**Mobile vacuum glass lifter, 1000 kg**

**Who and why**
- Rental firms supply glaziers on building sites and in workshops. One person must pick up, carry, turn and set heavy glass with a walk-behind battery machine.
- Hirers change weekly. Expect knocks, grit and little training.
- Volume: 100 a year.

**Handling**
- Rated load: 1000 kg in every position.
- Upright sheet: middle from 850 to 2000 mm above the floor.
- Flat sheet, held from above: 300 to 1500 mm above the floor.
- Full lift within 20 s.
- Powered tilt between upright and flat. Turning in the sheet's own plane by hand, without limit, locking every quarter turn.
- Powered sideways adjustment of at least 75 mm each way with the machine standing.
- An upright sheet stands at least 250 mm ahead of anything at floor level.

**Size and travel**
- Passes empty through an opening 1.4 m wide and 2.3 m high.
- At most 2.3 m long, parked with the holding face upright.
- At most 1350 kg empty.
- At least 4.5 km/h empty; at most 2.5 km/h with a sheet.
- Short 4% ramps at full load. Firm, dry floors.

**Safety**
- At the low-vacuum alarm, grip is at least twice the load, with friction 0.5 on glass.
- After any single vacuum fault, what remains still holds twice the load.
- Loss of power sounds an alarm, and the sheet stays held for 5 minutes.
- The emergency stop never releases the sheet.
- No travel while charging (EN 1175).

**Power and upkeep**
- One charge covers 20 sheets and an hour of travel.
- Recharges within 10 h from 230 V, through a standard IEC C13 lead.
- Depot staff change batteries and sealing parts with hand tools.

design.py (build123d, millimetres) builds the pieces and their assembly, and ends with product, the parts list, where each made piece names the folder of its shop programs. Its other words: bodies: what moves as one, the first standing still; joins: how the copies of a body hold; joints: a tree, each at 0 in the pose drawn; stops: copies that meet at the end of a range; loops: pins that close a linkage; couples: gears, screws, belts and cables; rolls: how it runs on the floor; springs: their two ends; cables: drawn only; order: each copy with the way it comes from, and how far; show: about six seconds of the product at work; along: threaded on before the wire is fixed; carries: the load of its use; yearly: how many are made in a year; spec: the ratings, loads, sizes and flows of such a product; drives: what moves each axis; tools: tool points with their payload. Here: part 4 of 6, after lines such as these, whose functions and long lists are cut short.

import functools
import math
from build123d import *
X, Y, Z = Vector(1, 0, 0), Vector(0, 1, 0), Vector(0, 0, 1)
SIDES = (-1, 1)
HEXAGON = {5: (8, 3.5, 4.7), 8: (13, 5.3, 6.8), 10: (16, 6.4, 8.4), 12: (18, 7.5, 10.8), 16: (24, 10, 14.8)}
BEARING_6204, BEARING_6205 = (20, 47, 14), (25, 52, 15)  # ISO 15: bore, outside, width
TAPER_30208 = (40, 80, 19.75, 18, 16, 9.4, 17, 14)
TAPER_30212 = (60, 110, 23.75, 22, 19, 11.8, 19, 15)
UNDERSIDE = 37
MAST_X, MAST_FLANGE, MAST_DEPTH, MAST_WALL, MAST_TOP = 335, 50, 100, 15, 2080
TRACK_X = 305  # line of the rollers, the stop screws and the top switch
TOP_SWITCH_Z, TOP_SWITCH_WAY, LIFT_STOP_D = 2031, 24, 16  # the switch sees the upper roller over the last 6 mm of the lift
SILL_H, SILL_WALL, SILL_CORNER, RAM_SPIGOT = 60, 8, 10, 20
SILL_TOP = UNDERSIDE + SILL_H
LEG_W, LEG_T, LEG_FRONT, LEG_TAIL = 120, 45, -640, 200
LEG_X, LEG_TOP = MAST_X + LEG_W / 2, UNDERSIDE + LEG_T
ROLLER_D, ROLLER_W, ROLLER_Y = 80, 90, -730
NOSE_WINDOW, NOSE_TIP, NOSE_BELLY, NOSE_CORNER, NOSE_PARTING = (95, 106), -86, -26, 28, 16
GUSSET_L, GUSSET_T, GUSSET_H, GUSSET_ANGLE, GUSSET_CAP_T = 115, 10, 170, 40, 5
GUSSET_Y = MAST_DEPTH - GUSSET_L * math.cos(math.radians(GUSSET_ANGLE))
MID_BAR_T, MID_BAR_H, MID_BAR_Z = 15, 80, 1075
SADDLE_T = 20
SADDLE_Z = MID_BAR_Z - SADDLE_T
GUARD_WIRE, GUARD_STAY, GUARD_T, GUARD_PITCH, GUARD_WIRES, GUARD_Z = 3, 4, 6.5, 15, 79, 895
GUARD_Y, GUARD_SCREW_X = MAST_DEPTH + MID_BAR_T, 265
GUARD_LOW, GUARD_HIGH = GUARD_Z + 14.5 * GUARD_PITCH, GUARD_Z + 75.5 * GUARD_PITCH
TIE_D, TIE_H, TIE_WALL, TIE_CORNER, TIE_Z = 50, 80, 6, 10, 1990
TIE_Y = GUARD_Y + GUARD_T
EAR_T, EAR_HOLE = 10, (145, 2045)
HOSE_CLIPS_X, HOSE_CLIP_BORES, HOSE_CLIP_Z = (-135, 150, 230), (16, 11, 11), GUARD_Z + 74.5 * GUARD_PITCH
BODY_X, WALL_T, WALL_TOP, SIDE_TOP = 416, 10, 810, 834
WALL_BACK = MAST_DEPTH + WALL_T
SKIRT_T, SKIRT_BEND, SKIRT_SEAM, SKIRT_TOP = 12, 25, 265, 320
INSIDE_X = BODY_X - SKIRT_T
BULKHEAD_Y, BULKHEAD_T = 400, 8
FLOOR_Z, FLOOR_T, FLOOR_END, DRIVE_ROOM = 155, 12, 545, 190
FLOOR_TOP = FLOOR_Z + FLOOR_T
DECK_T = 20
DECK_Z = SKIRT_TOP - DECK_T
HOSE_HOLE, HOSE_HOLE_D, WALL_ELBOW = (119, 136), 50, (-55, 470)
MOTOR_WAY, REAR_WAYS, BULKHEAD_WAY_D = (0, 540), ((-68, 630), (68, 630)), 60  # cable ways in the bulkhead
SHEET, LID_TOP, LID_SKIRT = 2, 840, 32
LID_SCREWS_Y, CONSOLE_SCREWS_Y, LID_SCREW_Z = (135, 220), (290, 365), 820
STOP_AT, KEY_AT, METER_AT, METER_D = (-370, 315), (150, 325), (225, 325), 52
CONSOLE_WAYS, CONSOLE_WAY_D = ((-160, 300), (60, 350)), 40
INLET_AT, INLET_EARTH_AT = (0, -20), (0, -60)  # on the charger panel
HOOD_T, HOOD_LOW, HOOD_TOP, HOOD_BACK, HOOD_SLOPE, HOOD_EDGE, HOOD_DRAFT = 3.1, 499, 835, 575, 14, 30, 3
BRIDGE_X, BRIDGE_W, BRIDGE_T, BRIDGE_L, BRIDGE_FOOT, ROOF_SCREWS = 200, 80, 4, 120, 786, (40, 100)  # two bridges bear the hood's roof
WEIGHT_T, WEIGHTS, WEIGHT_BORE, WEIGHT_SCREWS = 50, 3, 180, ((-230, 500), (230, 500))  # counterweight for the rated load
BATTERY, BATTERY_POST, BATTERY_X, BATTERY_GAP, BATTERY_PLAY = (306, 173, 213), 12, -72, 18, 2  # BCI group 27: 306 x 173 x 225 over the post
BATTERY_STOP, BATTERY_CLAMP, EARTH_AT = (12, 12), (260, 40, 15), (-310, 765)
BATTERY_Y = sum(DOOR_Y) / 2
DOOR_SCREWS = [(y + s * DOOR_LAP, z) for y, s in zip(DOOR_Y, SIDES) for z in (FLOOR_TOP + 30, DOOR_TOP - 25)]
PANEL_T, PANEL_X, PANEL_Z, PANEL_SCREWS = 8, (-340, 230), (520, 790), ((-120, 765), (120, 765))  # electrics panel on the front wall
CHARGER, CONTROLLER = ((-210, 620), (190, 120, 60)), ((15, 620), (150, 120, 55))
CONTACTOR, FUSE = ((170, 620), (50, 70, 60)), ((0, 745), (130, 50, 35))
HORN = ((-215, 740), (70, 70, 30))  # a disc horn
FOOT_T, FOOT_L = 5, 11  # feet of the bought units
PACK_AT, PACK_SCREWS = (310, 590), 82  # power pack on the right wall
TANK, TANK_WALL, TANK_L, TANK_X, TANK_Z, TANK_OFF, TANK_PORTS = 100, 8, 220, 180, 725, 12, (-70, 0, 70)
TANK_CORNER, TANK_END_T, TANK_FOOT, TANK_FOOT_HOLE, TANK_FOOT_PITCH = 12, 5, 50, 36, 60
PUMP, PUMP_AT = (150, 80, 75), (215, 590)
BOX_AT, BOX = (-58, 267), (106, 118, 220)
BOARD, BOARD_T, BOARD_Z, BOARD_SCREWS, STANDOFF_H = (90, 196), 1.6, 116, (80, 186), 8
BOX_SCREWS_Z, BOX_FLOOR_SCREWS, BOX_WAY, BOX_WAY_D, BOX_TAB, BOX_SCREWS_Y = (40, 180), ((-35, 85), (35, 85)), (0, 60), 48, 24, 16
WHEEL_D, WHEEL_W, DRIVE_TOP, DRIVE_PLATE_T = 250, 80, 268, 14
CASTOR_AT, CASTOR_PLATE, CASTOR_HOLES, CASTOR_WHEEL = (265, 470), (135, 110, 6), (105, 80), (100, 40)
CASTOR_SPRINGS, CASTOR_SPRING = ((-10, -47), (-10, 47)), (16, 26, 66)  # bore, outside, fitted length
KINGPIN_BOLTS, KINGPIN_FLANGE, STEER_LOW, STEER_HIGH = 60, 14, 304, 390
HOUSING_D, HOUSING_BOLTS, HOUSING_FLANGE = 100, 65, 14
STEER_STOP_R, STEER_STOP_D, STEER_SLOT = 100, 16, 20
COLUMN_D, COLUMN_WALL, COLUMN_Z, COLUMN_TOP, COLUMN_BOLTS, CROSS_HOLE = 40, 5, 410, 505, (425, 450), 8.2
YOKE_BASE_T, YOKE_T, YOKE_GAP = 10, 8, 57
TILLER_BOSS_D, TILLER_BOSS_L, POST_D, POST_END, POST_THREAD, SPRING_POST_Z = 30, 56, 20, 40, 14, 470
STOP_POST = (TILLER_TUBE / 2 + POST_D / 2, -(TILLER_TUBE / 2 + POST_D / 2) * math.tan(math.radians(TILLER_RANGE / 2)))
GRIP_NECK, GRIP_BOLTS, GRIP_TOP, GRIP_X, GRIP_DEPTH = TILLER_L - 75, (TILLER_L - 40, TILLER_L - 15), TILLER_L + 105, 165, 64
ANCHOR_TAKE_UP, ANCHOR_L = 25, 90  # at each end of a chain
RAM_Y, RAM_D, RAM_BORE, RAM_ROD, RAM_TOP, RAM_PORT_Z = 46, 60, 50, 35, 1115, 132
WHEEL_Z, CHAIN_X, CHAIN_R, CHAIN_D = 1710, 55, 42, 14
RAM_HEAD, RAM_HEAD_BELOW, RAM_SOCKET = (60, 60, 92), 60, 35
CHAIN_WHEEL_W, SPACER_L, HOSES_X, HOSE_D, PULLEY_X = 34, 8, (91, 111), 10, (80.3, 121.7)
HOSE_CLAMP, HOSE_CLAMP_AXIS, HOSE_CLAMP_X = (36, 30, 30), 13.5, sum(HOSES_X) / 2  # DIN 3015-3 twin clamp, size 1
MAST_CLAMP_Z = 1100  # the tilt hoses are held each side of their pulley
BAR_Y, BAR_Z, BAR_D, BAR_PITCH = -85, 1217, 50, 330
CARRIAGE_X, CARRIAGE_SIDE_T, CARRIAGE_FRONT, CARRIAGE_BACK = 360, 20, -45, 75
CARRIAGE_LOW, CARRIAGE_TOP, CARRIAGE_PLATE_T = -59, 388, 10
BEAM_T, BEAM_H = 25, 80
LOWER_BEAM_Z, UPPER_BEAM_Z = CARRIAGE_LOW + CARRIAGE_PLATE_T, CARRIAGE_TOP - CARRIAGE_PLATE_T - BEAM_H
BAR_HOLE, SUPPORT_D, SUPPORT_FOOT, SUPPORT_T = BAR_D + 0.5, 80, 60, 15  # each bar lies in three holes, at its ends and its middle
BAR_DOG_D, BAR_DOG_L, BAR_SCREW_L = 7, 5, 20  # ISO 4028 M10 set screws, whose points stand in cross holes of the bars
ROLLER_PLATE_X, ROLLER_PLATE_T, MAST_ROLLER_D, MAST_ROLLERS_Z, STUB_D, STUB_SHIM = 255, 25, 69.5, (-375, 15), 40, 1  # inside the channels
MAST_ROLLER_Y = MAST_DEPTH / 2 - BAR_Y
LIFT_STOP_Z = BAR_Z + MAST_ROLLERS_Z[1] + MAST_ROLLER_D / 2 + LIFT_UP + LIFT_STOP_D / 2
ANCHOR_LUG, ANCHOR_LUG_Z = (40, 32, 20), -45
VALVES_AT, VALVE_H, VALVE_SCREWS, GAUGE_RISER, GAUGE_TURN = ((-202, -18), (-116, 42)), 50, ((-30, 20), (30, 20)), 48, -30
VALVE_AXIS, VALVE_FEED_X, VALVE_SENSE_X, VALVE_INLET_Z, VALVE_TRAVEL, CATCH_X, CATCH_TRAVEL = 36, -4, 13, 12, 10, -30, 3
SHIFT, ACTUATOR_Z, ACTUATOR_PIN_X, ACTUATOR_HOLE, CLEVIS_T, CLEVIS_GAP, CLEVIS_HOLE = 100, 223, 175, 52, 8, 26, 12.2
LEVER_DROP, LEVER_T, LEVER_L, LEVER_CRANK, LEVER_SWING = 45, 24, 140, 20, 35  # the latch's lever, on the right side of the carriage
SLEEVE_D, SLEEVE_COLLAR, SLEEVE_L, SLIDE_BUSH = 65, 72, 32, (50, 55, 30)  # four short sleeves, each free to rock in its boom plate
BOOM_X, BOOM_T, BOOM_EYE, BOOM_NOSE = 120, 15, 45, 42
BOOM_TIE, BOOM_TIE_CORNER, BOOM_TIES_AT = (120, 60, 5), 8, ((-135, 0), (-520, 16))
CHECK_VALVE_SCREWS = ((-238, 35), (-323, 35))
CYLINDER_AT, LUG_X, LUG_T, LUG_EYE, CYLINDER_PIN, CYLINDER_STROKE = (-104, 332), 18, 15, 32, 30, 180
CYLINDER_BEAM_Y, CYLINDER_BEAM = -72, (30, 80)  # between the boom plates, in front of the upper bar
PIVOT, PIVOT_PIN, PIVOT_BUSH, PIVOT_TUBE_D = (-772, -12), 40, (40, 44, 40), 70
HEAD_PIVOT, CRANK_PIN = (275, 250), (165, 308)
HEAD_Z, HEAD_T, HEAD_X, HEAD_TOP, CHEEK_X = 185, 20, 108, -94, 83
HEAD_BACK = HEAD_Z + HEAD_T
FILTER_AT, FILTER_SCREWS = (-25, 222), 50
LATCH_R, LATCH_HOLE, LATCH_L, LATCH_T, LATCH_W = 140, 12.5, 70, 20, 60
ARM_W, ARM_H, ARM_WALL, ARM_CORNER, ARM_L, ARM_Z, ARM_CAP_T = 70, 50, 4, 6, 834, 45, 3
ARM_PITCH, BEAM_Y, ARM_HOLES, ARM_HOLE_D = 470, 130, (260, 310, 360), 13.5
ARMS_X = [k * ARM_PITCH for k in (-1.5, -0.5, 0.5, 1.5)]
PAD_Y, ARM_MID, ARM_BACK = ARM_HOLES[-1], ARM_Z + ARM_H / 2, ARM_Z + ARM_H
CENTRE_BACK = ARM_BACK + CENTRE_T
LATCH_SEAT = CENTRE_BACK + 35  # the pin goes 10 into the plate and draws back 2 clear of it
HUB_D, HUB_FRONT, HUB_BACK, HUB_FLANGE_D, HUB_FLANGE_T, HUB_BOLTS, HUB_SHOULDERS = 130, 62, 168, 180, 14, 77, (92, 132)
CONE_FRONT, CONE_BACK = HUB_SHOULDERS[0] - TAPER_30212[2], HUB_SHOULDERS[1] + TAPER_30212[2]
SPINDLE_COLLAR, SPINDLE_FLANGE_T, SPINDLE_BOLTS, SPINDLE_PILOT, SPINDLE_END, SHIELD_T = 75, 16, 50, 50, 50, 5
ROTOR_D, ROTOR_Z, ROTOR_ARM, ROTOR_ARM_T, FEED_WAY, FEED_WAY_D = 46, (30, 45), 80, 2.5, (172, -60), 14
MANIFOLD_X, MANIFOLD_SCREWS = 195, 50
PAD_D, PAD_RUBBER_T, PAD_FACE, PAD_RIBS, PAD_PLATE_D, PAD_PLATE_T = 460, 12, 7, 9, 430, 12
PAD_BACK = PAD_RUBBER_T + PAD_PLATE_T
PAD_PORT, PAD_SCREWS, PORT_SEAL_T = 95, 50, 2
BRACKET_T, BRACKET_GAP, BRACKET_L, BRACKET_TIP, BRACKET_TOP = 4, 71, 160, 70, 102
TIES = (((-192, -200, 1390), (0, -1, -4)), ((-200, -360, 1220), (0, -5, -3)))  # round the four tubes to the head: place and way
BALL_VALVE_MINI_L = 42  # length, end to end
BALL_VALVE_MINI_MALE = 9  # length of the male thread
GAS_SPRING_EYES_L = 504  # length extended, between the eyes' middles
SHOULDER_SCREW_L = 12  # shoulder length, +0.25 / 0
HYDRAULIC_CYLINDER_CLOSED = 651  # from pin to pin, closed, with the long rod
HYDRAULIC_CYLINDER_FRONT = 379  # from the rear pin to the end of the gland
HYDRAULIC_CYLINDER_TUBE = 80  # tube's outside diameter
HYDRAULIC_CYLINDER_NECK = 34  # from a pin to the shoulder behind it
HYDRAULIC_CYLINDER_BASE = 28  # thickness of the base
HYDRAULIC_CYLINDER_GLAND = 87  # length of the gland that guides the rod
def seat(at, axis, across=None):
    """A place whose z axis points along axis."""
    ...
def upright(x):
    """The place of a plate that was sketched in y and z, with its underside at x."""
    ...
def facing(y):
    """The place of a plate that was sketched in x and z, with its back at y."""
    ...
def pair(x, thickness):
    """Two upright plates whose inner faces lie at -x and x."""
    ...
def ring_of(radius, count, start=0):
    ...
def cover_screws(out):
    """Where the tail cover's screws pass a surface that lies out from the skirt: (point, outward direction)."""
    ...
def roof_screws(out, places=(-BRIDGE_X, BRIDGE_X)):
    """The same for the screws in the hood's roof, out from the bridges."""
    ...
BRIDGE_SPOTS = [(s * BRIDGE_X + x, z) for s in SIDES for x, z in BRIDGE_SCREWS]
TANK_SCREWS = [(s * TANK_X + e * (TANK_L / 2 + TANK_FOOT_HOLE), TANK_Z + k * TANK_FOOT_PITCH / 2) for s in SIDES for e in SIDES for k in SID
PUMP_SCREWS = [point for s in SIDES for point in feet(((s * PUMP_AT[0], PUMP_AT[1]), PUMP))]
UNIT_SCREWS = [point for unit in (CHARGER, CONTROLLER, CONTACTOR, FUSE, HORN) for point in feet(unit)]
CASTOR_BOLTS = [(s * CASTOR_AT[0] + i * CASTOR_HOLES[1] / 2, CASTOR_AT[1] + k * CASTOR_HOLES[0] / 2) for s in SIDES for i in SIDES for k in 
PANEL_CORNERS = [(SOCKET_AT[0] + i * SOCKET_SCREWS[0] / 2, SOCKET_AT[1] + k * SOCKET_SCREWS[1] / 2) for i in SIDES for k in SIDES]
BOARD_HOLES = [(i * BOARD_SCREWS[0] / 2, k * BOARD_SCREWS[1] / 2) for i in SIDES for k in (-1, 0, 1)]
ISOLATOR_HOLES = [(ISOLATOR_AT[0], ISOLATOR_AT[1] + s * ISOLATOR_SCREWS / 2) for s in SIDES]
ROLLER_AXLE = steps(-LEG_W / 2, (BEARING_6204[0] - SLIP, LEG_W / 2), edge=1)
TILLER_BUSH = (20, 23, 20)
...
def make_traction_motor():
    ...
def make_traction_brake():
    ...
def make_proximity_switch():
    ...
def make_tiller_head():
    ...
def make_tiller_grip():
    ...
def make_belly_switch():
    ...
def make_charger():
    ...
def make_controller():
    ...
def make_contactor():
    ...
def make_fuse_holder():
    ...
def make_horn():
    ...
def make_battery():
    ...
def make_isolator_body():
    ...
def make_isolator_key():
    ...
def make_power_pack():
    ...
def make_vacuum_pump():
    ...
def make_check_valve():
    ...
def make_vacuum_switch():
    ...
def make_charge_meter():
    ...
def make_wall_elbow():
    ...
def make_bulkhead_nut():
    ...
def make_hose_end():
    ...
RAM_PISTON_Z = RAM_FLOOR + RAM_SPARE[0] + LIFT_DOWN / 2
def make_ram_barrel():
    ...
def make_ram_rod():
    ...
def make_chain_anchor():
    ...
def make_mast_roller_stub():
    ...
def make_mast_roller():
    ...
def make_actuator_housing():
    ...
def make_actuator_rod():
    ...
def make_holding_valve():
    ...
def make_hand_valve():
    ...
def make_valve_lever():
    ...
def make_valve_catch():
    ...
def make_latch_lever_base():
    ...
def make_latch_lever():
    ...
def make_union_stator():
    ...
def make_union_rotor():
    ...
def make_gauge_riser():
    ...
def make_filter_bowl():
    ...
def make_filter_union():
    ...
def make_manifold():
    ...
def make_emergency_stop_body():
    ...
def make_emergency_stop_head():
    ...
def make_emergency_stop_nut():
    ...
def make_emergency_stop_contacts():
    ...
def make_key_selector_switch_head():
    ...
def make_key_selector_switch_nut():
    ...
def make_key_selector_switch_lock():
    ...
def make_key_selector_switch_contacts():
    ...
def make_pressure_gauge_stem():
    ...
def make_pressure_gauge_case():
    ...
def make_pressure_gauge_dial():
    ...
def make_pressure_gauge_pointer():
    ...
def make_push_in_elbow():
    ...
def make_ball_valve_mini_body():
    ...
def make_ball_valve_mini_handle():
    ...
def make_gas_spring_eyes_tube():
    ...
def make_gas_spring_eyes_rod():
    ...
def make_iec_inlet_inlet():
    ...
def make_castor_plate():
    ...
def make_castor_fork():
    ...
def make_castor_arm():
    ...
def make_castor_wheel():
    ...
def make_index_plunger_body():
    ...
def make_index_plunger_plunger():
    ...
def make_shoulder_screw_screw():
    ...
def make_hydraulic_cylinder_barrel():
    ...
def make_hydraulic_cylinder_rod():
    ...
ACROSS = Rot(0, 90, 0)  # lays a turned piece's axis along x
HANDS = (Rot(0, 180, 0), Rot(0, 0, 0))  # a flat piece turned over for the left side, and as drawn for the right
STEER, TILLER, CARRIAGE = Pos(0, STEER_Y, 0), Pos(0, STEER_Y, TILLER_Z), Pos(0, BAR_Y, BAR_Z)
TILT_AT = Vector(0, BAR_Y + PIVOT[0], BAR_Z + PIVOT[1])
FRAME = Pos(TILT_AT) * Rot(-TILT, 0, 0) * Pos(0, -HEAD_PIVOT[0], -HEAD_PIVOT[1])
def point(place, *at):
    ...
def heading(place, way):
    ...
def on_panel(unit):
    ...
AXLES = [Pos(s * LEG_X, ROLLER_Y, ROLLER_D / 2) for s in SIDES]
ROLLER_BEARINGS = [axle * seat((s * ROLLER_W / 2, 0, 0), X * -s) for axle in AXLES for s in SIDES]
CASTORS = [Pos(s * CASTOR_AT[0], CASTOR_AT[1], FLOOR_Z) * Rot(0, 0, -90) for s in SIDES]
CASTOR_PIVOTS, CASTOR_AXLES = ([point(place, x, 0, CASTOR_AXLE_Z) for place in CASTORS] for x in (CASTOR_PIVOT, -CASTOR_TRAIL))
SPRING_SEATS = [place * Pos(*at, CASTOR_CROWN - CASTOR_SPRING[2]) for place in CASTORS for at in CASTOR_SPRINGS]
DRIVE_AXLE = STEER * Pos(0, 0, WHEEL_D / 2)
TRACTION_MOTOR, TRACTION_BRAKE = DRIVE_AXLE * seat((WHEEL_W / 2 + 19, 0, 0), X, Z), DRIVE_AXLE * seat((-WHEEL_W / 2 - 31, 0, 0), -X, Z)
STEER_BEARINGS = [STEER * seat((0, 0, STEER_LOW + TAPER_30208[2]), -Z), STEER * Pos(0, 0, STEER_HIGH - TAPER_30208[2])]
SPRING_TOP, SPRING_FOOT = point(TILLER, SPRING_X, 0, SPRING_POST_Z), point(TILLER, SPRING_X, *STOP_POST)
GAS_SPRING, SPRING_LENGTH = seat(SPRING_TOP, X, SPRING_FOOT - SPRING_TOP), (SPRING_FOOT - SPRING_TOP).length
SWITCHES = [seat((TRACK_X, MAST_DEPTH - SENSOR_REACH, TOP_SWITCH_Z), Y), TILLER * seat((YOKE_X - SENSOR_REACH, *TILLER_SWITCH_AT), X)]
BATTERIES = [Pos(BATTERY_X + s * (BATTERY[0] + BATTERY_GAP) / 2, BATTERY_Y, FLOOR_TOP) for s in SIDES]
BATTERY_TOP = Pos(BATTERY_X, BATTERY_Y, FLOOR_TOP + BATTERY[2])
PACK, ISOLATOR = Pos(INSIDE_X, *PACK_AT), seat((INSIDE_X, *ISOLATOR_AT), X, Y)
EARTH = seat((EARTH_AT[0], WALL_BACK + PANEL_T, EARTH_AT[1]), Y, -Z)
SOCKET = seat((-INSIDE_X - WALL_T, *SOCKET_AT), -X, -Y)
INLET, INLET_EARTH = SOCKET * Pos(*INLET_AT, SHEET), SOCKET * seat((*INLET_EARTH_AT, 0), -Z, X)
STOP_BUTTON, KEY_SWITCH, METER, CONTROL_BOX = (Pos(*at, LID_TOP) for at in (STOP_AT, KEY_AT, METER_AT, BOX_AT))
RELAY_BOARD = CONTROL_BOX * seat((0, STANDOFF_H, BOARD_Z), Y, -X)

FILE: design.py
TANKS = [Pos(s * TANK_X, BULKHEAD_Y + TANK_OFF + TANK / 2, TANK_Z) for s in SIDES]
TANK_OUTLETS, VACUUM_SWITCHES, CHECK_VALVES = ([tank * seat((s * x, TANK / 2, 0), Y, -Z) for s, tank in zip(SIDES, TANKS)] for x in TANK_PORTS)
PUMPS = [seat((s * PUMP_AT[0], BULKHEAD_Y, PUMP_AT[1]), Y, X * s) for s in SIDES]
ELBOW_IN_WALL = seat((WALL_ELBOW[0], MAST_DEPTH, WALL_ELBOW[1]), -Y, X)
GUARD_WASHER_T = 3
GUARD_SEATS = [seat((s * GUARD_SCREW_X, y, z), way) for y, z, way in ((TIE_Y, GUARD_LOW, Y), (GUARD_Y, GUARD_HIGH, -Y)) for s in SIDES]
CLIP_SEATS = [seat((x, TIE_Y - GUARD_WIRE, HOSE_CLIP_Z), -Y, X * way) for x, way in zip(HOSE_CLIPS_X, (1, 1, -1))]

RAM_HEAD_AT = Pos(0, RAM_Y, WHEEL_Z)
SHAFT = RAM_HEAD_AT * ACROSS
WHEEL_BEARINGS = [RAM_HEAD_AT * seat((s * CHAIN_X + e * CHAIN_WHEEL_W / 2, 0, 0), X * -e) for s in SIDES for e in SIDES]
# top faces of the saddle and the lugs, where the chains' anchors stand
ANCHOR_SEATS = [Pos(s * CHAIN_X, y, z) for y, z in ((RAM_Y + CHAIN_R, MID_BAR_Z), (RAM_Y - CHAIN_R, BAR_Z + ANCHOR_LUG_Z + ANCHOR_LUG[2])) for s in SIDES]
ANCHORS = [place * Pos(0, 0, HEXAGON[12][2] + 2 + ANCHOR_TAKE_UP) for place in ANCHOR_SEATS]

STUBS = [CARRIAGE * seat((s * (ROLLER_PLATE_X + ROLLER_PLATE_T + STUB_SHIM), MAST_ROLLER_Y, z), X * s, Z) for s in SIDES for z in MAST_ROLLERS_Z]
HOSE_CLAMPS = [seat((HOSE_CLAMP_X, MAST_DEPTH, MAST_CLAMP_Z), -Y, X), CARRIAGE * seat((HOSE_CLAMP_X, CARRIAGE_BACK, LOWER_BEAM_Z + BEAM_H / 2), Y, X)]
STUB_BACKS = [stub * seat((0, 0, -ROLLER_PLATE_T - STUB_SHIM), -Z) for stub in STUBS]
BARS = [CARRIAGE * Pos(0, 0, z) for z in (0, BAR_PITCH)]
SLEEVES = [bar * seat((s * (BOOM_X + BOOM_T / 2), 0, 0), X * s, Y) for bar in BARS for s in SIDES]
VALVES = [CARRIAGE * Pos(*at, CARRIAGE_TOP) for at in VALVES_AT]
CATCHES, PAD_SWITCHES = ([valve * seat((x, 0, VALVE_AXIS), way, across) for valve in VALVES] for x, way, across in ((CATCH_X, -Y, X), (22, X, Y)))
LEVER_BASE = CARRIAGE * seat((CARRIAGE_X + CARRIAGE_SIDE_T, 0, ACTUATOR_Z), X, Y)
LEVER = LEVER_BASE * Pos(0, -LEVER_DROP, 0)
GAUGES = [valve * Pos(0, 0, VALVE_H + rise) * Rot(0, 0, GAUGE_TURN) for valve, rise in zip(VALVES, (0, GAUGE_RISER))]
ACTUATOR = CARRIAGE * seat((-CARRIAGE_X, 0, ACTUATOR_Z), X, Z)
HOLDING_VALVE = CARRIAGE * Pos(-BOOM_X, (CHECK_VALVE_SCREWS[0][0] + CHECK_VALVE_SCREWS[1][0]) / 2, CHECK_VALVE_SCREWS[0][1])
EYES = [point(CARRIAGE, 0, *CYLINDER_AT), point(FRAME, 0, *CRANK_PIN)]
CYLINDER_WAY, CYLINDER_OUT = (EYES[1] - EYES[0]).normalized(), (EYES[1] - EYES[0]).length - HYDRAULIC_CYLINDER_CLOSED
CYLINDER = seat(EYES[0], X.cross(CYLINDER_WAY), CYLINDER_WAY)
CYLINDER_PORTS_X = (HYDRAULIC_CYLINDER_NECK + HYDRAULIC_CYLINDER_BASE + 4, HYDRAULIC_CYLINDER_FRONT - HYDRAULIC_CYLINDER_GLAND)
CYLINDER_PORT_Z = HYDRAULIC_CYLINDER_TUBE / 2 + 10
HOSE_ENDS = [seat((2 - RAM_D / 2, RAM_Y, RAM_PORT_Z), -X), *[CYLINDER * Pos(x, 0, CYLINDER_PORT_Z) for x in CYLINDER_PORTS_X]]

FILTERS = [FRAME * seat((s * (CHEEK_X + LUG_T), *FILTER_AT), X * s, Z) for s in SIDES]
FILTER_UNIONS = [bowl * seat((30, -s * e * 45, 19), Y * -s * e) for s, bowl in zip(SIDES, FILTERS) for e in (1, -1)]  # inlet and outlet of each
MANIFOLDS = [FRAME * Pos(s * MANIFOLD_X, 0, CENTRE_BACK) for s in SIDES]
LATCH = FRAME * Pos(0, -LATCH_R, LATCH_SEAT)
HUB_BEARINGS = [FRAME * seat((0, 0, HUB_SHOULDERS[0]), -Z), FRAME * Pos(0, 0, HUB_SHOULDERS[1])]
TIE_SEATS = [seat(at, way, X) for at, way in TIES]
PAD_SPOTS = [(x, row * PAD_Y) for row in SIDES for x in ARMS_X]  # the upper row first; each pad's port faces the middle
PADS = [FRAME * Pos(x, y, 0) * Rot(0, 0, 180 if x > 0 else 0) for x, y in PAD_SPOTS]
PAD_SEATS = [pad * Pos(0, s * PAD_SCREWS, PAD_BACK + BRACKET_T) for pad in PADS for s in SIDES]
PAD_VALVES = [pad * seat((PAD_PORT, 0, PAD_BACK + PORT_SEAL_T + BALL_VALVE_MINI_L / 2 - BALL_VALVE_MINI_MALE), X, Z) for pad in PADS]
ELBOWS = [seat(point(valve, BALL_VALVE_MINI_L / 2, 0, 0), heading(FRAME, Z), heading(FRAME, Y * -y)) for valve, (_, y) in zip(PAD_VALVES, PAD_SPOTS)] + TANK_OUTLETS

if __name__ == "__main__":
    assembly = Compound(children=[
        Pos(0, MAST_DEPTH / 2, UNDERSIDE + SILL_H / 2) * make_sill(),  # Sill-1
        Pos(-MAST_X, MAST_DEPTH / 2, UNDERSIDE) * Rot(0, 0, -90) * make_left_mast(),  # Left mast-1
        Pos(MAST_X, MAST_DEPTH / 2, UNDERSIDE) * Rot(0, 0, 90) * make_right_mast(),  # Right mast-1
        *[Pos(s * LEG_X, (LEG_TAIL + LEG_FRONT) / 2, UNDERSIDE + LEG_T / 2) * make_leg() for s in SIDES],  # Leg
        *[axle * make_leg_nose() for axle in AXLES],  # Leg nose
        *[Pos(0, 0, LEG_TOP + GUSSET_H / 2) * hand * Pos(MAST_X, GUSSET_Y, 0) * Rot(0, 0, 90 - GUSSET_ANGLE) * make_gusset() for hand in HANDS],  # Gusset
        *[Pos(0, 0, LEG_TOP + GUSSET_H + GUSSET_CAP_T / 2) * hand * Pos(MAST_X, MAST_DEPTH, 0) * make_gusset_cap() for hand in HANDS],  # Gusset cap
        Pos(0, MAST_DEPTH, MID_BAR_Z) * make_mid_bar(),  # Mid bar-1
        Pos(0, RAM_Y, SADDLE_Z) * make_ram_saddle(),  # Ram saddle-1
        Pos(0, TIE_Y + TIE_D / 2, TIE_Z + TIE_H / 2) * make_top_tie(),  # Top tie-1
        *[Pos(0, 0, TIE_Z) * place * make_mast_ear() for place in pair(MAST_X, EAR_T)],  # Mast ear
        facing(WALL_BACK) * make_front_wall(),  # Front wall-1
        Pos(0, 0, 0) * make_skirt(),  # Skirt-1
        upright(-INSIDE_X - WALL_T) * make_left_wall(),  # Left wall-1
        upright(INSIDE_X) * make_right_wall(),  # Right wall-1
        Pos(0, 0, FLOOR_Z) * make_floor(),  # Floor-1
        facing(BULKHEAD_Y) * make_bulkhead(),  # Bulkhead-1
        Pos(0, 0, DECK_Z) * make_deck(),  # Deck-1
        Pos(BATTERY_X, BATTERY_Y, FLOOR_TOP) * make_battery_stop(),  # Battery stop-1
        *[Pos(0, 0, SKIRT_TOP + k * WEIGHT_T) * make_counterweight() for k in range(WEIGHTS)],  # Counterweight
        *[Pos(x, y, SKIRT_TOP + WEIGHTS * WEIGHT_T) * make_hexagon_bolt(16, WEIGHTS * WEIGHT_T + DECK_T) for x, y in WEIGHT_SCREWS],  # Counterweight bolt
        Pos(0, GUARD_Y, GUARD_Z) * make_guard_mesh(),  # Guard mesh-1
        *[place * make_ring(6.4, 30, GUARD_WASHER_T) for place in GUARD_SEATS + CLIP_SEATS],  # Guard washer
        CLIP_SEATS[0] * Pos(0, 0, GUARD_WASHER_T) * make_hose_clip(HOSE_CLIP_BORES[0]),  # Loom clip-1
        *[place * Pos(0, 0, GUARD_WASHER_T) * make_hose_clip(HOSE_CLIP_BORES[1]) for place in CLIP_SEATS[1:]],  # Hose clip
        *[place * make_button_screw(6, 16) for place in [p * Pos(0, 0, GUARD_WASHER_T) for p in GUARD_SEATS] + [p * Pos(0, 0, GUARD_WASHER_T + 2) for p in CLIP_SEATS]],  # Guard screw
        *[seat((s * TRACK_X, 0, LIFT_STOP_Z), -Y) * make_set_screw(LIFT_STOP_D, MAST_DEPTH) for s in SIDES],  # Lift stop
        *[place * make_proximity_switch() for place in SWITCHES],  # Proximity switch

        *[axle * ACROSS * make_roller_axle() for axle in AXLES],  # Roller axle
        *[axle * ACROSS * make_load_roller() for axle in AXLES],  # Load roller
        *[place * make_inner_ring(BEARING_6204) for place in ROLLER_BEARINGS],  # Roller bearing inner
        *[place * make_outer_ring(BEARING_6204) for place in ROLLER_BEARINGS],  # Roller bearing outer
        *[axle * seat((s * ROLLER_W / 2, 0, 0), X * s) * make_ring(20.2, 28, 2) for axle in AXLES for s in SIDES],  # Roller shim
        *[axle * seat(((LEG_W + NOSE_WINDOW[0]) / 4, 0, -ROLLER_AXLE[1][0] / 2 - 10), -Z) * make_set_screw(6, 10) for axle in AXLES],  # Axle screw
        *[place * make_castor_plate() for place in CASTORS],  # Castor plate
        *[place * make_castor_fork() for place in CASTORS],  # Castor fork
        *[place * make_castor_arm() for place in CASTORS],  # Castor arm
        *[place * make_ring(*CASTOR_SPRING) for place in SPRING_SEATS],  # Castor spring
        *[Pos(at) * ACROSS * make_castor_wheel() for at in CASTOR_AXLES],  # Castor wheel
        *[seat((x, y, FLOOR_Z - CASTOR_PLATE[2]), -Z) * make_cap_screw(10, 16) for x, y in CASTOR_BOLTS],  # Castor screw

        STEER * make_drive_case(),  # Drive case-1
        DRIVE_AXLE * ACROSS * make_drive_wheel(),  # Drive wheel-1
        TRACTION_MOTOR * make_traction_motor(),  # Traction motor-1
        TRACTION_BRAKE * make_traction_brake(),  # Traction brake-1
        STEER * Pos(0, STEER_STOP_R, DRIVE_TOP - DRIVE_PLATE_T) * make_shank_screw(STEER_STOP_D, 60),  # Steering stop-1
        STEER * make_kingpin(),  # Kingpin-1
        *[STEER * Pos(x, y, DRIVE_TOP + KINGPIN_FLANGE) * make_cap_screw(10, 25) for x, y in ring_of(KINGPIN_BOLTS, 4)],  # Kingpin screw
        STEER * make_steering_housing(),  # Steering housing-1
        *[STEER * Pos(x, y, SKIRT_TOP + HOUSING_FLANGE) * make_cap_screw(10, 30) for x, y in ring_of(HOUSING_BOLTS, 4, 45)],  # Housing screw
        *[place * make_taper_cup(TAPER_30208) for place in STEER_BEARINGS],  # Steering bearing cup
        *[place * make_taper_cone(TAPER_30208) for place in STEER_BEARINGS],  # Steering bearing cone
        STEER * Pos(0, 0, STEER_LOW - 10) * make_shaft_seal(50, 80, 8),  # Steering seal-1
        STEER * Pos(0, 0, STEER_HIGH) * make_slotted_nut(40, 58, 9),  # Steering nut-1
        STEER * Pos(0, 0, COLUMN_Z) * make_steering_column(),  # Steering column-1
        *[STEER * seat((COLUMN_D / 2, 0, z), X) * make_hexagon_bolt(8, 55) for z in COLUMN_BOLTS],  # Column bolt
        *[STEER * seat((-COLUMN_D / 2, 0, z), -X) * make_nut(8, True) for z in COLUMN_BOLTS],  # Column nut
        STEER * Pos(0, 0, COLUMN_TOP) * make_yoke_base(),  # Yoke base-1
        *[TILLER * place * make_yoke_cheek() for place in pair(YOKE_GAP / 2, YOKE_T)],  # Yoke cheek
        TILLER * Pos(0, *STOP_POST) * ACROSS * make_stop_post(),  # Stop post-1
        TILLER * make_tiller_arm(),  # Tiller arm-1
        TILLER * ACROSS * make_tiller_boss(),  # Tiller boss-1
        TILLER * Pos(0, 0, SPRING_POST_Z) * ACROSS * make_spring_post(),  # Spring post-1
        *[TILLER * seat((s * TILLER_BOSS_L / 2, 0, 0), X * -s) * make_bush(TILLER_BUSH) for s in SIDES],  # Tiller bush
        TILLER * ACROSS * make_tiller_pin(),  # Tiller pin-1
        TILLER * ACROSS * Pos(0, 0, TILLER_PIN_GROOVES[0][1]) * make_circlip(20),  # Tiller circlip-1
        GAS_SPRING * make_gas_spring_eyes_tube(),  # Gas spring tube-1
        GAS_SPRING * Pos(SPRING_LENGTH - GAS_SPRING_EYES_L, 0, 0) * make_gas_spring_eyes_rod(),  # Gas spring rod-1
        *[seat(at - X * SHOULDER_SCREW_L / 2, X) * make_shoulder_screw_screw() for at in (SPRING_FOOT, SPRING_TOP)],  # Shoulder screw
        TILLER * make_tiller_head(),  # Tiller head-1
        *[TILLER * Rot(0, 0, turn) * make_tiller_grip() for turn in (180, 0)],  # Tiller grip
        TILLER * Pos(0, 0, GRIP_TOP) * make_belly_switch(),  # Belly switch-1
        *[TILLER * seat((0, GRIP_DEPTH / 2, z), Y) * make_hexagon_bolt(8, 80) for z in GRIP_BOLTS],  # Grip bolt
        *[TILLER * seat((0, -GRIP_DEPTH / 2, z), -Y) * make_nut(8, True) for z in GRIP_BOLTS],  # Grip nut

        *[place * make_battery() for place in BATTERIES],  # Battery
        BATTERY_TOP * make_battery_clamp(),  # Battery clamp-1
        BATTERY_TOP * Pos(0, 0, BATTERY_CLAMP[2]) * make_hexagon_bolt(10, 250),  # Battery bolt-1
        upright(INSIDE_X + WALL_T) * make_service_door(),  # Service door-1
        *[seat((INSIDE_X + WALL_T + SHEET, y, z), X) * make_button_screw(6, 12) for y, z in DOOR_SCREWS],  # Door screw
        ISOLATOR * make_isolator_body(),  # Isolator body-1
        ISOLATOR * make_isolator_key(),  # Isolator key-1
        *[seat((INSIDE_X + WALL_T, y, z), X) * make_button_screw(5, 16) for y, z in ISOLATOR_HOLES],  # Isolator screw
        PACK * make_power_pack(),  # Power pack-1
        *[PACK * seat((WALL_T, s * PACK_SCREWS / 2, 0), X) * make_hexagon_bolt(10, 25) for s in SIDES],  # Pack bolt
        facing(WALL_BACK + PANEL_T) * make_electrics_panel(),  # Electrics panel-1
        *[seat((x, WALL_BACK + PANEL_T, z), Y) * make_cap_screw(8, 16) for x, z in PANEL_SCREWS],  # Panel screw
        on_panel(CHARGER) * make_charger(),  # Charger-1
        on_panel(CONTROLLER) * make_controller(),  # Traction controller-1
        on_panel(CONTACTOR) * make_contactor(),  # Main contactor-1
        on_panel(FUSE) * make_fuse_holder(),  # Main fuse-1
        on_panel(HORN) * make_horn(),  # Horn-1
        *[seat((x, WALL_BACK + PANEL_T + FOOT_T, z), Y) * make_cap_screw(5, 12) for x, z in UNIT_SCREWS],  # Unit screw
        *[place * make_ring(5.3, 10, 1) for place in (EARTH, INLET_EARTH)],  # Earth lock washer
        *[place * Pos(0, 0, 1) * make_ring_lug() for place in (EARTH, INLET_EARTH)],  # Earth lug
        EARTH * Pos(0, 0, 2) * make_cap_screw(5, 8),  # Earth screw-1
        SOCKET * Pos(*INLET_EARTH_AT, SHEET) * make_button_screw(5, 12),  # Earth stud-1
        INLET_EARTH * Pos(0, 0, 2) * make_nut(5),  # Earth nut-1
        SOCKET * make_charger_panel(),  # Charger panel-1
        INLET * make_iec_inlet_inlet(),  # Mains inlet-1
        *[seat((-INSIDE_X - WALL_T - SHEET, y, z), -X) * make_button_screw(5, 10) for y, z in PANEL_CORNERS],  # Charger panel screw
        *[tank * make_tank_tube() for tank in TANKS],  # Tank tube
        *[Pos(s * TANK_X, BULKHEAD_Y, TANK_Z) * hand * Pos(TANK_L / 2, 0, 0) * make_tank_end() for s in SIDES for hand in HANDS],  # Tank end
        *[seat((x, BULKHEAD_Y + TANK_END_T, z), Y) * make_cap_screw(6, 12) for x, z in TANK_SCREWS],  # Tank screw
        *[place * make_check_valve() for place in CHECK_VALVES],  # Check valve
        *[place * make_vacuum_switch() for place in VACUUM_SWITCHES],  # Vacuum switch
        *[place * make_vacuum_pump() for place in PUMPS],  # Vacuum pump
        *[seat((x, BULKHEAD_Y + FOOT_T, z), Y) * make_cap_screw(5, 12) for x, z in PUMP_SCREWS],  # Pump screw
        ELBOW_IN_WALL * make_wall_elbow(),  # Wall elbow-1
        ELBOW_IN_WALL * seat((0, 0, -WALL_T), -Z) * make_bulkhead_nut(),  # Wall elbow nut-1
        seat((HOSE_HOLE[0], MAST_DEPTH, HOSE_HOLE[1]), -Y) * make_grommet(HOSE_HOLE_D, 40, WALL_T),  # Wall grommet-1
        *[seat((x, BULKHEAD_Y, z), Y) * make_grommet(BULKHEAD_WAY_D, 50, BULKHEAD_T) for x, z in (MOTOR_WAY, *REAR_WAYS)],  # Bulkhead grommet

        Pos(0, 0, LID_TOP) * make_battery_lid(),  # Battery lid-1
        Pos(0, 0, LID_TOP) * make_console(),  # Console-1
        *[seat((s * BODY_X, y, LID_SCREW_Z), X * s) * make_button_screw(6, 12) for s in SIDES for y in LID_SCREWS_Y + CONSOLE_SCREWS_Y],  # Cover screw
        *[Pos(s * BRIDGE_X, BULKHEAD_Y, 0) * make_hood_bridge() for s in SIDES],  # Hood bridge
        *[seat((x, BULKHEAD_Y + BRIDGE_T, z), Y) * make_button_screw(6, 12) for x, z in BRIDGE_SPOTS],  # Bridge screw
        Pos(0, 0, 0) * make_rear_hood(),  # Rear hood-1
        Pos(0, 0, 0) * make_tail_cover(),  # Tail cover-1
        *[seat(at, way) * make_ring(6.4, 18, 1.6) for at, way in cover_screws(HOOD_T) + roof_screws(HOOD_T)],  # Hood washer
        *[seat(at, way) * make_button_screw(6, 16) for at, way in cover_screws(HOOD_T + 1.6) + roof_screws(HOOD_T + 1.6)],  # Hood screw
        STOP_BUTTON * make_emergency_stop_body(),  # Stop button body-1
        STOP_BUTTON * make_emergency_stop_head(),  # Stop button head-1
        STOP_BUTTON * make_emergency_stop_nut(),  # Stop button nut-1
        STOP_BUTTON * make_emergency_stop_contacts(),  # Stop button contacts-1
        KEY_SWITCH * make_key_selector_switch_head(),  # Key switch head-1
        KEY_SWITCH * make_key_selector_switch_nut(),  # Key switch nut-1
        KEY_SWITCH * make_key_selector_switch_lock(),  # Key switch lock-1
        KEY_SWITCH * make_key_selector_switch_contacts(),  # Key switch contacts-1
        METER * make_charge_meter(),  # Charge meter-1
        METER * Pos(0, 0, -SHEET - 6) * make_ring(METER_D, METER_D + 10, 6),  # Charge meter nut-1
        *[Pos(*at, LID_TOP) * make_grommet(CONSOLE_WAY_D, 32, SHEET) for at in CONSOLE_WAYS],  # Console grommet
        CONTROL_BOX * make_box_base(),  # Box base-1
        CONTROL_BOX * make_box_cover(),  # Box cover-1
        CONTROL_BOX * Pos(*BOX_WAY, SHEET) * make_grommet(BOX_WAY_D, 40, 2 * SHEET),  # Box grommet-1
        *[CONTROL_BOX * Pos(*at, SHEET) * make_cap_screw(5, 12) for at in BOX_FLOOR_SCREWS],  # Box screw
        *[CONTROL_BOX * seat((*at, -SHEET), -Z) * make_nut(5, True) for at in BOX_FLOOR_SCREWS],  # Box nut
        *[CONTROL_BOX * seat((s * (BOX[0] / 2 - 2 * SHEET), BOX_SCREWS_Y, z), X * -s) * make_clinch_nut() for s in SIDES for z in BOX_SCREWS_Z],  # Box clinch nut
        *[CONTROL_BOX * seat((s * BOX[0] / 2, BOX_SCREWS_Y, z), X * s) * make_button_screw(4, 8) for s in SIDES for z in BOX_SCREWS_Z],  # Box cover screw
        RELAY_BOARD * make_relay_board(),  # Relay board-1
        *[RELAY_BOARD * Pos(u, v, -STANDOFF_H) * make_ring(3, 4.2, STANDOFF_H) for u, v in BOARD_HOLES],  # Board standoff
        *[RELAY_BOARD * Pos(u, v, BOARD_T) * make_cap_screw(3, 6) for u, v in BOARD_HOLES],  # Board screw

        Pos(0, RAM_Y, SILL_TOP) * make_ram_barrel(),  # Ram barrel-1
        Pos(0, RAM_Y, RAM_PISTON_Z) * make_ram_rod(),  # Ram rod-1
        *[place * make_hose_end() for place in HOSE_ENDS],  # Hose end
        RAM_HEAD_AT * make_ram_head(),  # Ram head-1
        *[seat((0, RAM_Y - d / 2 - 10, z), -Y) * make_set_screw(8, 10) for d, z in ((RAM_D, SADDLE_Z + SADDLE_T / 2), (RAM_ROD, WHEEL_Z + RAM_SOCKET / 2 - RAM_HEAD_BELOW), (WHEEL_SHAFT[1][0], WHEEL_Z))],  # Ram screw
        SHAFT * make_wheel_shaft(),  # Wheel shaft-1
        *[SHAFT * Pos(0, 0, s * CHAIN_X) * make_chain_wheel() for s in SIDES],  # Chain wheel
        *[place * make_inner_ring(BEARING_6205) for place in WHEEL_BEARINGS],  # Wheel bearing inner
        *[place * make_outer_ring(BEARING_6205) for place in WHEEL_BEARINGS],  # Wheel bearing outer
        *[SHAFT * Pos(0, 0, x) * make_ring(25.2, 32, SPACER_L) for x in (-RAM_HEAD[0] / 2 - SPACER_L, RAM_HEAD[0] / 2, CHAIN_X + CHAIN_WHEEL_W / 2)],  # Wheel spacer
        SHAFT * make_hose_pulley(),  # Hose pulley-1
        *[SHAFT * Pos(0, 0, low + 0.05) * make_circlip(25) for _, low, _ in WHEEL_SHAFT_GROOVES],  # Shaft circlip
        *[place * make_chain_anchor() for place in ANCHORS],  # Chain anchor
        *[place * make_nut(12) for place in ANCHOR_SEATS],  # Anchor lock nut
        *[place * seat((0, 0, -SADDLE_T), -Z) * make_nut(12, True) for place in ANCHOR_SEATS],  # Anchor nut
        *[place * make_hose_clamp() for place in HOSE_CLAMPS],  # Hose clamp
        *[place * Pos(0, 0, HOSE_CLAMP[2]) * make_cap_screw(6, 40) for place in HOSE_CLAMPS],  # Hose clamp screw

        *[CARRIAGE * place * make_carriage_side() for place in pair(CARRIAGE_X, CARRIAGE_SIDE_T)],  # Carriage side
        CARRIAGE * Pos(0, 0, CARRIAGE_LOW) * make_carriage_bottom(),  # Carriage bottom-1
        CARRIAGE * Pos(0, 0, CARRIAGE_TOP - CARRIAGE_PLATE_T) * make_carriage_top(),  # Carriage top-1
        *[CARRIAGE * Pos(0, CARRIAGE_BACK, z) * make_carriage_beam() for z in (LOWER_BEAM_Z, UPPER_BEAM_Z)],  # Carriage beam
        *[bar * upright(-SUPPORT_T / 2) * make_bar_support() for bar in BARS],  # Bar support
        *[CARRIAGE * place * make_roller_plate() for place in pair(ROLLER_PLATE_X, ROLLER_PLATE_T)],  # Roller plate
        *[CARRIAGE * Pos(s * CHAIN_X, CARRIAGE_BACK, ANCHOR_LUG_Z) * make_anchor_lug() for s in SIDES],  # Anchor lug
        *[place * Pos(0, 0, -STUB_SHIM) * make_ring(STUB_D + 0.2, 50, STUB_SHIM) for place in STUBS],  # Stub shim
        *[place * make_mast_roller_stub() for place in STUBS],  # Mast roller stub
        *[place * make_mast_roller() for place in STUBS],  # Mast roller
        *[place * make_ring(13, 50, 6) for place in STUB_BACKS],  # Stub washer
        *[place * Pos(0, 0, 6) * make_hexagon_bolt(12, 30) for place in STUB_BACKS],  # Stub bolt
        *[bar * ACROSS * make_slide_bar() for bar in BARS],  # Slide bar

        *[bar * seat((s * (CARRIAGE_X + CARRIAGE_SIDE_T / 2), e * (SLIDE_BAR[1][0] / 2 + BAR_SCREW_L - BAR_DOG_L), 0), Y * e) * make_dog_screw() for bar, e in zip(BARS, SIDES) for s in SIDES],  # Bar screw
        ACTUATOR * make_actuator_housing(),  # Shift actuator housing-1
        ACTUATOR * make_actuator_rod(),  # Shift actuator rod-1
        ACTUATOR * seat((0, 0, -CARRIAGE_SIDE_T), -Z) * make_hexagon_bolt(16, 40),  # Actuator bolt-1
        LEVER_BASE * make_latch_lever_base(),  # Latch lever base-1
        LEVER * make_latch_lever(),  # Latch lever-1
        LEVER_BASE * seat((0, 0, -CARRIAGE_SIDE_T), -Z) * make_hexagon_bolt(16, 40),  # Lever bolt-1
        *[valve * make_hand_valve() for valve in VALVES],  # Hand valve body
        *[valve * seat((-38, 0, VALVE_AXIS), -X) * make_valve_lever() for valve in VALVES],  # Hand valve spool
        *[place * make_valve_catch() for place in CATCHES],  # Hand valve catch
        *[place * make_vacuum_switch() for place in PAD_SWITCHES],  # Pad switch
        *[valve * Pos(*at, FOOT_T) * make_cap_screw(5, 12) for valve in VALVES for at in VALVE_SCREWS],  # Valve screw
        VALVES[1] * Pos(0, 0, VALVE_H) * make_gauge_riser(),  # Gauge riser-1
        *[place * make_pressure_gauge_stem() for place in GAUGES],  # Gauge stem
        *[place * make_pressure_gauge_case() for place in GAUGES],  # Gauge case
        *[place * make_pressure_gauge_dial() for place in GAUGES],  # Gauge dial
        *[place * make_pressure_gauge_pointer() for place in GAUGES],  # Gauge pointer

        *[place * make_slide_sleeve() for place in SLEEVES],  # Slide sleeve
        *[place * Pos(0, 0, -SLIDE_BUSH[2] / 2) * make_bush(SLIDE_BUSH) for place in SLEEVES],  # Slide bush
        *[place * Pos(0, 0, SLEEVE_GROOVES[0][1] + 0.05) * make_circlip(SLEEVE_D) for place in SLEEVES],  # Sleeve circlip
        *[CARRIAGE * place * make_boom_plate() for place in pair(BOOM_X, BOOM_T)],  # Boom plate
        *[CARRIAGE * Pos(0, *at) * make_boom_tie() for at in BOOM_TIES_AT],  # Boom tie
        CARRIAGE * Pos(0, CYLINDER_BEAM_Y, CYLINDER_AT[1]) * make_cylinder_beam(),  # Cylinder beam-1
        *[Pos(EYES[0]) * place * make_cylinder_lug() for place in pair(LUG_X, LUG_T)],  # Cylinder lug
        *[CARRIAGE * seat((BOOM_OUTSIDE, s * CLEVIS_GAP / 2, ACTUATOR_Z), Y * s, X) * make_actuator_clevis() for s in SIDES],  # Actuator clevis
        CARRIAGE * seat((ACTUATOR_PIN_X, -CLEVIS_GAP / 2 - CLEVIS_T, ACTUATOR_Z), -Y) * make_hexagon_bolt(12, 60),  # Clevis bolt-1
        CARRIAGE * seat((ACTUATOR_PIN_X, CLEVIS_GAP / 2 + CLEVIS_T, ACTUATOR_Z), Y) * make_nut(12, True),  # Clevis nut-1
        HOLDING_VALVE * make_holding_valve(),  # Holding valve-1
        *[CARRIAGE * seat((-BOOM_OUTSIDE, *at), -X) * make_hexagon_bolt(8, 25) for at in CHECK_VALVE_SCREWS],  # Holding valve bolt
        CYLINDER * make_hydraulic_cylinder_barrel(),  # Tilt cylinder barrel-1
        CYLINDER * Pos(CYLINDER_OUT, 0, 0) * make_hydraulic_cylinder_rod(),  # Tilt cylinder rod-1
        *[Pos(eye) * ACROSS * make_eye_pin() for eye in EYES],  # Eye pin
        *[Pos(eye) * ACROSS * Pos(0, 0, EYE_PIN_GROOVES[0][1]) * make_circlip(30) for eye in EYES],  # Eye circlip
        *[seat(eye + X * s * (LUG_X + LUG_T / 2) + way * (EYE_PIN[-2][0] / 2 + 16), way) * make_set_screw(8, 16) for eye, way in zip(EYES, (-Z, heading(FRAME, Z))) for s in SIDES],  # Eye pin screw
        Pos(TILT_AT) * ACROSS * make_tilt_pin(),  # Tilt pin-1
        Pos(TILT_AT) * ACROSS * Pos(0, 0, TILT_PIN_GROOVES[0][1]) * make_circlip(40),  # Tilt circlip-1
        *[Pos(TILT_AT) * seat((s * (BOOM_X + BOOM_T / 2), 0, -TILT_PIN[-2][0] / 2 - 16), -Z) * make_set_screw(8, 16) for s in SIDES],  # Tilt pin screw
        *[place * make_cable_tie() for place in TIE_SEATS],  # Cable tie

        FRAME * Pos(0, 0, HEAD_Z) * make_head_plate(),  # Head plate-1
        *[FRAME * place * make_head_cheek() for place in pair(CHEEK_X, LUG_T)],  # Head cheek
        *[FRAME * place * make_crank_lug() for place in pair(LUG_X, LUG_T)],  # Crank lug
        FRAME * Pos(0, *HEAD_PIVOT) * ACROSS * make_pivot_tube(),  # Pivot tube-1
        *[Pos(TILT_AT) * seat((s * PIVOT_TUBE_L / 2, 0, 0), X * -s) * make_bush(PIVOT_BUSH) for s in SIDES],  # Pivot bush
        FRAME * Pos(0, HEAD_TOP, LATCH_SEAT) * make_latch_post(),  # Latch post-1
        FRAME * Pos(0, HEAD_TOP, LATCH_SEAT) * make_latch_plate(),  # Latch plate-1
        LATCH * make_index_plunger_body(),  # Index plunger body-1
        LATCH * make_index_plunger_plunger(),  # Index plunger pin-1
        FRAME * make_spindle(),  # Spindle-1
        *[FRAME * Pos(x, y, HEAD_BACK) * make_cap_screw(12, 35) for x, y in ring_of(SPINDLE_BOLTS, 6)],  # Spindle screw
        *[place * make_taper_cone(TAPER_30212) for place in HUB_BEARINGS],  # Hub bearing cone
        FRAME * Pos(0, 0, CONE_FRONT - SHIELD_T) * make_bearing_shield(),  # Bearing shield-1
        FRAME * seat((0, 0, CONE_FRONT - SHIELD_T), -Z) * make_slotted_nut(60, 80, 11),  # Spindle nut-1
        FRAME * make_union_stator(),  # Rotary union stator-1
        *[place * make_filter_bowl() for place in FILTERS],  # Filter bowl
        *[place * make_filter_union() for place in FILTER_UNIONS],  # Filter union
        *[place * Pos(0, s * FILTER_SCREWS / 2, FOOT_T) * make_cap_screw(5, 12) for place in FILTERS for s in SIDES],  # Filter screw

        FRAME * make_hub(),  # Hub-1
        *[place * make_taper_cup(TAPER_30212) for place in HUB_BEARINGS],  # Hub bearing cup
        FRAME * seat((0, 0, HUB_BACK), -Z) * make_shaft_seal(SPINDLE_COLLAR, TAPER_30212[1], 10),  # Hub seal-1
        *[FRAME * Pos(x, y, CENTRE_BACK + HUB_FLANGE_T) * make_cap_screw(10, 25) for x, y in ring_of(HUB_BOLTS, 6)],  # Hub screw
        FRAME * Pos(0, 0, ARM_BACK) * make_centre_plate(),  # Centre plate-1
        FRAME * make_union_rotor(),  # Rotary union rotor-1
        FRAME * Pos(0, -ROTOR_ARM, ROTOR_Z[1]) * make_ring(6.4, 12, ARM_BACK - ROTOR_Z[1]),  # Union spacer-1
        FRAME * seat((0, -ROTOR_ARM, ROTOR_Z[1] - ROTOR_ARM_T), -Z) * make_cap_screw(6, 60),  # Union screw-1
        *[FRAME * Pos(x, 0, ARM_MID) * make_inner_arm() for x in ARMS_X[1:3]],  # Inner arm
        *[FRAME * Pos(x, 0, ARM_MID) * make_outer_arm() for x in ARMS_X[::3]],  # Outer arm
        *[FRAME * Pos(k * ARM_PITCH, s * BEAM_Y, ARM_MID) * make_frame_beam() for k in (-1, 0, 1) for s in SIDES],  # Frame beam
        *[FRAME * seat((x, s * ARM_L / 2, ARM_MID), Y * s, X) * make_arm_cap() for s in SIDES for x in ARMS_X],  # Arm cap
        *[place * make_manifold() for place in MANIFOLDS],  # Manifold
        *[place * Pos(0, s * MANIFOLD_SCREWS / 2, 22) * make_cap_screw(5, 30) for place in MANIFOLDS for s in SIDES],  # Manifold screw
        *[pad * make_pad_rubber() for pad in PADS],  # Pad rubber
        *[pad * Pos(0, 0, PAD_RUBBER_T) * make_pad_plate() for pad in PADS],  # Pad plate
        *[pad * make_pad_bracket() for pad in PADS],  # Pad bracket
        *[place * make_ring(10.5, 20, 2) for place in PAD_SEATS],  # Pad washer
        *[place * Pos(0, 0, 2) * make_hexagon_bolt(10, 16) for place in PAD_SEATS],  # Pad screw
        *[pad * seat((-BRACKET_GAP / 2 - BRACKET_T, 0, ARM_MID), -X) * make_hexagon_bolt(12, 100) for pad in PADS],  # Pad bolt
        *[pad * seat((BRACKET_GAP / 2 + BRACKET_T, 0, ARM_MID), X) * make_nut(12, True) for pad in PADS],  # Pad nut
        *[pad * Pos(PAD_PORT, 0, PAD_BACK) * make_ring(13.7, 20.6, PORT_SEAL_T) for pad in PADS],  # Pad valve seal
        *[place * make_ball_valve_mini_body() for place in PAD_VALVES],  # Pad valve body
        *[place * make_ball_valve_mini_handle() for place in PAD_VALVES],  # Pad valve handle
        *[place * make_push_in_elbow() for place in ELBOWS],  # Push-in elbow
    ])


# ---- Parts list

S235, S355, C45, ALLOY = "mild steel S235", "structural steel S355", "steel C45", "alloy steel 42CrMo4"
YELLOW, GREY, BLACK, ORANGE, ZINC, STEEL = "#f0b20c paint", "#303136 paint", "#17171a paint", "#e8481e paint", "zinc steel", "steel"
PIECES, COUNT = {}, {}


def made(material, finish, *names):
    """Enters made pieces, each as a name or (name, copies)."""
    for name, count in ((name, 1) if isinstance(name, str) else name for name in names):
        PIECES[name], COUNT[name] = {"folder": name.lower().replace(" ", "_"), "material": material, "finish": finish}, count


def bought(name, count, sold_as, material=None, finish=None, grams=None, threads=None, **more):
    entry = {"bought": sold_as, "material": material, "finish": finish, "grams": grams, "threads": threads, **more}
    PIECES[name], COUNT[name] = {key: value for key, value in entry.items() if value is not None}, count


def xyz(vector):
    return [round(value, 4) for value in Vector(vector)]


def male(d, pitch, start, end):
    return {"male": True, "d": d, "pitch": pitch, "from": xyz(start), "to": xyz(end)}


def female(d, pitch, start, end):
    return {**male(d, pitch, start, end), "male": False}


def every(*names):
    return [f"{name}-{k + 1}" for name in names for k in range(COUNT[name])]


def nth(name, *numbers):
    return [f"{name}-{k}" for k in numbers]


def half(name, k):
    """The first (1) or second (2) half of a piece's copies."""
    return every(name)[(k - 1) * COUNT[name] // 2:k * COUNT[name] // 2]


made(S355, YELLOW, "Left mast", "Right mast", "Sill", ("Leg", 2), ("Gusset", 2), "Ram saddle", "Mid bar")
made("cast steel", YELLOW, ("Leg nose", 2))
made(S235, YELLOW, ("Gusset cap", 2), "Top tie", ("Mast ear", 2), "Front wall")
made(S235, GREY, "Skirt", "Left wall", "Right wall", "Floor", "Bulkhead", "Deck", "Battery stop", ("Counterweight", WEIGHTS), "Battery lid", "Console", "Service door", ("Hood bridge", 2), ("Tank tube", 2), ("Tank end", 4))
made("ABS", "#f0b20c plastic", "Rear hood", "Tail cover")
made("aluminium 5052-H32", "aluminium", "Electrics panel")
made("FR4", "green", "Relay board")
made(S235, BLACK, "Box base", "Box cover", "Steering column", "Yoke base", ("Yoke cheek", 2), "Stop post", "Spring post", "Tiller arm", "Tiller boss")
made(S235, ZINC, "Battery clamp", "Charger panel")
made(S355, ZINC, ("Pad bracket", 8))
made(C45, "blackened steel", "Kingpin", "Steering housing", "Ram head", ("Chain wheel", 2), ("Slide sleeve", 4))
made(ALLOY, "blackened steel", ("Roller axle", 2), "Tiller pin", "Wheel shaft", "Tilt pin", ("Eye pin", 2), "Spindle")
made("acetal (POM)", "black plastic", "Hose pulley")
made(S355, BLACK, ("Carriage side", 2), "Carriage bottom", "Carriage top", ("Carriage beam", 2), ("Roller plate", 2), ("Anchor lug", 2), ("Bar support", 2))
made(ALLOY, "chrome", ("Slide bar", 2))
made(S355, BLACK, ("Boom plate", 2), ("Boom tie", 2), "Cylinder beam", ("Cylinder lug", 2), ("Actuator clevis", 2))
made(S355, ORANGE, "Head plate", ("Head cheek", 2), ("Crank lug", 2), "Pivot tube", "Latch post", "Latch plate", "Hub", "Centre plate", ("Inner arm", 2), ("Outer arm", 2), ("Frame beam", 6), ("Arm cap", 8))
made("brass C260", "brass", "Bearing shield")
made("aluminium 5052-H32", "#1c1c1e paint", ("Pad plate", 8))
made("rubber NBR", "black rubber", ("Pad rubber", 8))

# Bolts are grade 8.8, the clevis bolt 10.9. Every screw without a locking nut is set with medium thread locker.
for name, count, size in (
    ("Counterweight bolt", 2, "ISO4017 M16x170"), ("Guard screw", 7, "ISO7380 M6x16"), ("Lift stop", 2, "ISO4026 M16x100"), ("Axle screw", 2, "ISO4026 M6x10"),
    ("Castor screw", 8, "ISO4762 M10x16"), ("Kingpin screw", 4, "ISO4762 M10x25"), ("Housing screw", 4, "ISO4762 M10x30"),
    ("Column bolt", 2, "ISO4017 M8x55"), ("Column nut", 2, "ISO7040 M8"), ("Grip bolt", 2, "ISO4017 M8x80"), ("Grip nut", 2, "ISO7040 M8"), ("Door screw", 4, "ISO7380 M6x12"), ("Isolator screw", 2, "ISO7380 M5x16"),
    ("Battery bolt", 1, "ISO4017 M10x250"), ("Earth screw", 1, "ISO4762 M5x8"), ("Earth stud", 1, "ISO7380 M5x12"), ("Earth nut", 1, "ISO4032 M5"), ("Pack bolt", 2, "ISO4017 M10x25"), ("Panel screw", 2, "ISO4762 M8x16"), ("Unit screw", 10, "ISO4762 M5x12"),
    ("Charger panel screw", 4, "ISO7380 M5x10"), ("Tank screw", 8, "ISO4762 M6x12"), ("Pump screw", 4, "ISO4762 M5x12"), ("Cover screw", 8, "ISO7380 M6x12"), ("Hood screw", 8, "ISO7380 M6x16"), ("Bridge screw", 4, "ISO7380 M6x12"),
    ("Box screw", 2, "ISO4762 M5x12"), ("Box nut", 2, "ISO7040 M5"), ("Box clinch nut", 4, "CLINCH M4"), ("Box cover screw", 4, "ISO7380 M4x8"), ("Board standoff", 6, "STANDOFF M3x8"), ("Board screw", 6, "ISO4762 M3x6"),
    ("Ram screw", 3, "ISO4026 M8x10"), ("Anchor lock nut", 4, "ISO4032 M12"), ("Anchor nut", 4, "ISO7040 M12"), ("Stub bolt", 4, "ISO4017 M12x30"), ("Hose clamp screw", 2, "ISO4762 M6x40"),
    ("Actuator bolt", 1, "ISO4017 M16x40"), ("Lever bolt", 1, "ISO4017 M16x40"), ("Valve screw", 4, "ISO4762 M5x12"), ("Clevis bolt", 1, "ISO4017 M12x60"), ("Clevis nut", 1, "ISO7040 M12"), ("Holding valve bolt", 2, "ISO4017 M8x25"),
    ("Tilt pin screw", 2, "ISO4026 M8x16"), ("Eye pin screw", 4, "ISO4026 M8x16"), ("Spindle screw", 6, "ISO4762 M12x35"), ("Filter screw", 4, "ISO4762 M5x12"), ("Hub screw", 6, "ISO4762 M10x25"), ("Manifold screw", 4, "ISO4762 M5x30"),
    ("Pad washer", 16, "ISO7089 M10"), ("Pad screw", 16, "ISO4017 M10x16"), ("Pad bolt", 8, "ISO4017 M12x100"), ("Pad nut", 8, "ISO7040 M12"), ("Union screw", 1, "ISO4762 M6x60"),
    ("Roller bearing inner", 4, "BEARING 6204"), ("Roller bearing outer", 4, "BEARING 6204"), ("Wheel bearing inner", 4, "BEARING 6205"), ("Wheel bearing outer", 4, "BEARING 6205"),
):
    bought(name, count, size)

bought("Guard mesh", 1, "welded wire guard panel 558 x 1178, 3 and 4 mm wire with an 8 mm rail, 15 pitch", S235, "#55504a paint", 3500)
bought("Guard washer", 7, "thick penny washer M6, 30 x 3, zinc steel", ZINC, ZINC, 16)
bought("Earth lock washer", 2, "serrated lock washer DIN 6798 A 5.3", "spring steel", ZINC, 0.4)
bought("Earth lug", 2, "crimp ring lug M5, 2.5 mm2", "copper", "tin", 1.2)
bought("Hood washer", 8, "large washer ISO 7093 M6, 18 x 1.6", ZINC, ZINC, 2.8)
bought("Hose clip", 2, "rubber-lined P-clip 11 mm, M6", ZINC, ZINC, 12)
bought("Loom clip", 1, "rubber-lined P-clip 16 mm, M6", ZINC, ZINC, 14)
bought("Cable tie", 2, "cable tie 100 x 4.8, cut to length", "pa6", "black plastic", 0.7, flexible=True)
bought("Hose clamp", 2, "twin hose clamp DIN 3015-3 for 10 mm hoses, with cover plate", "pp", "black plastic", 40)
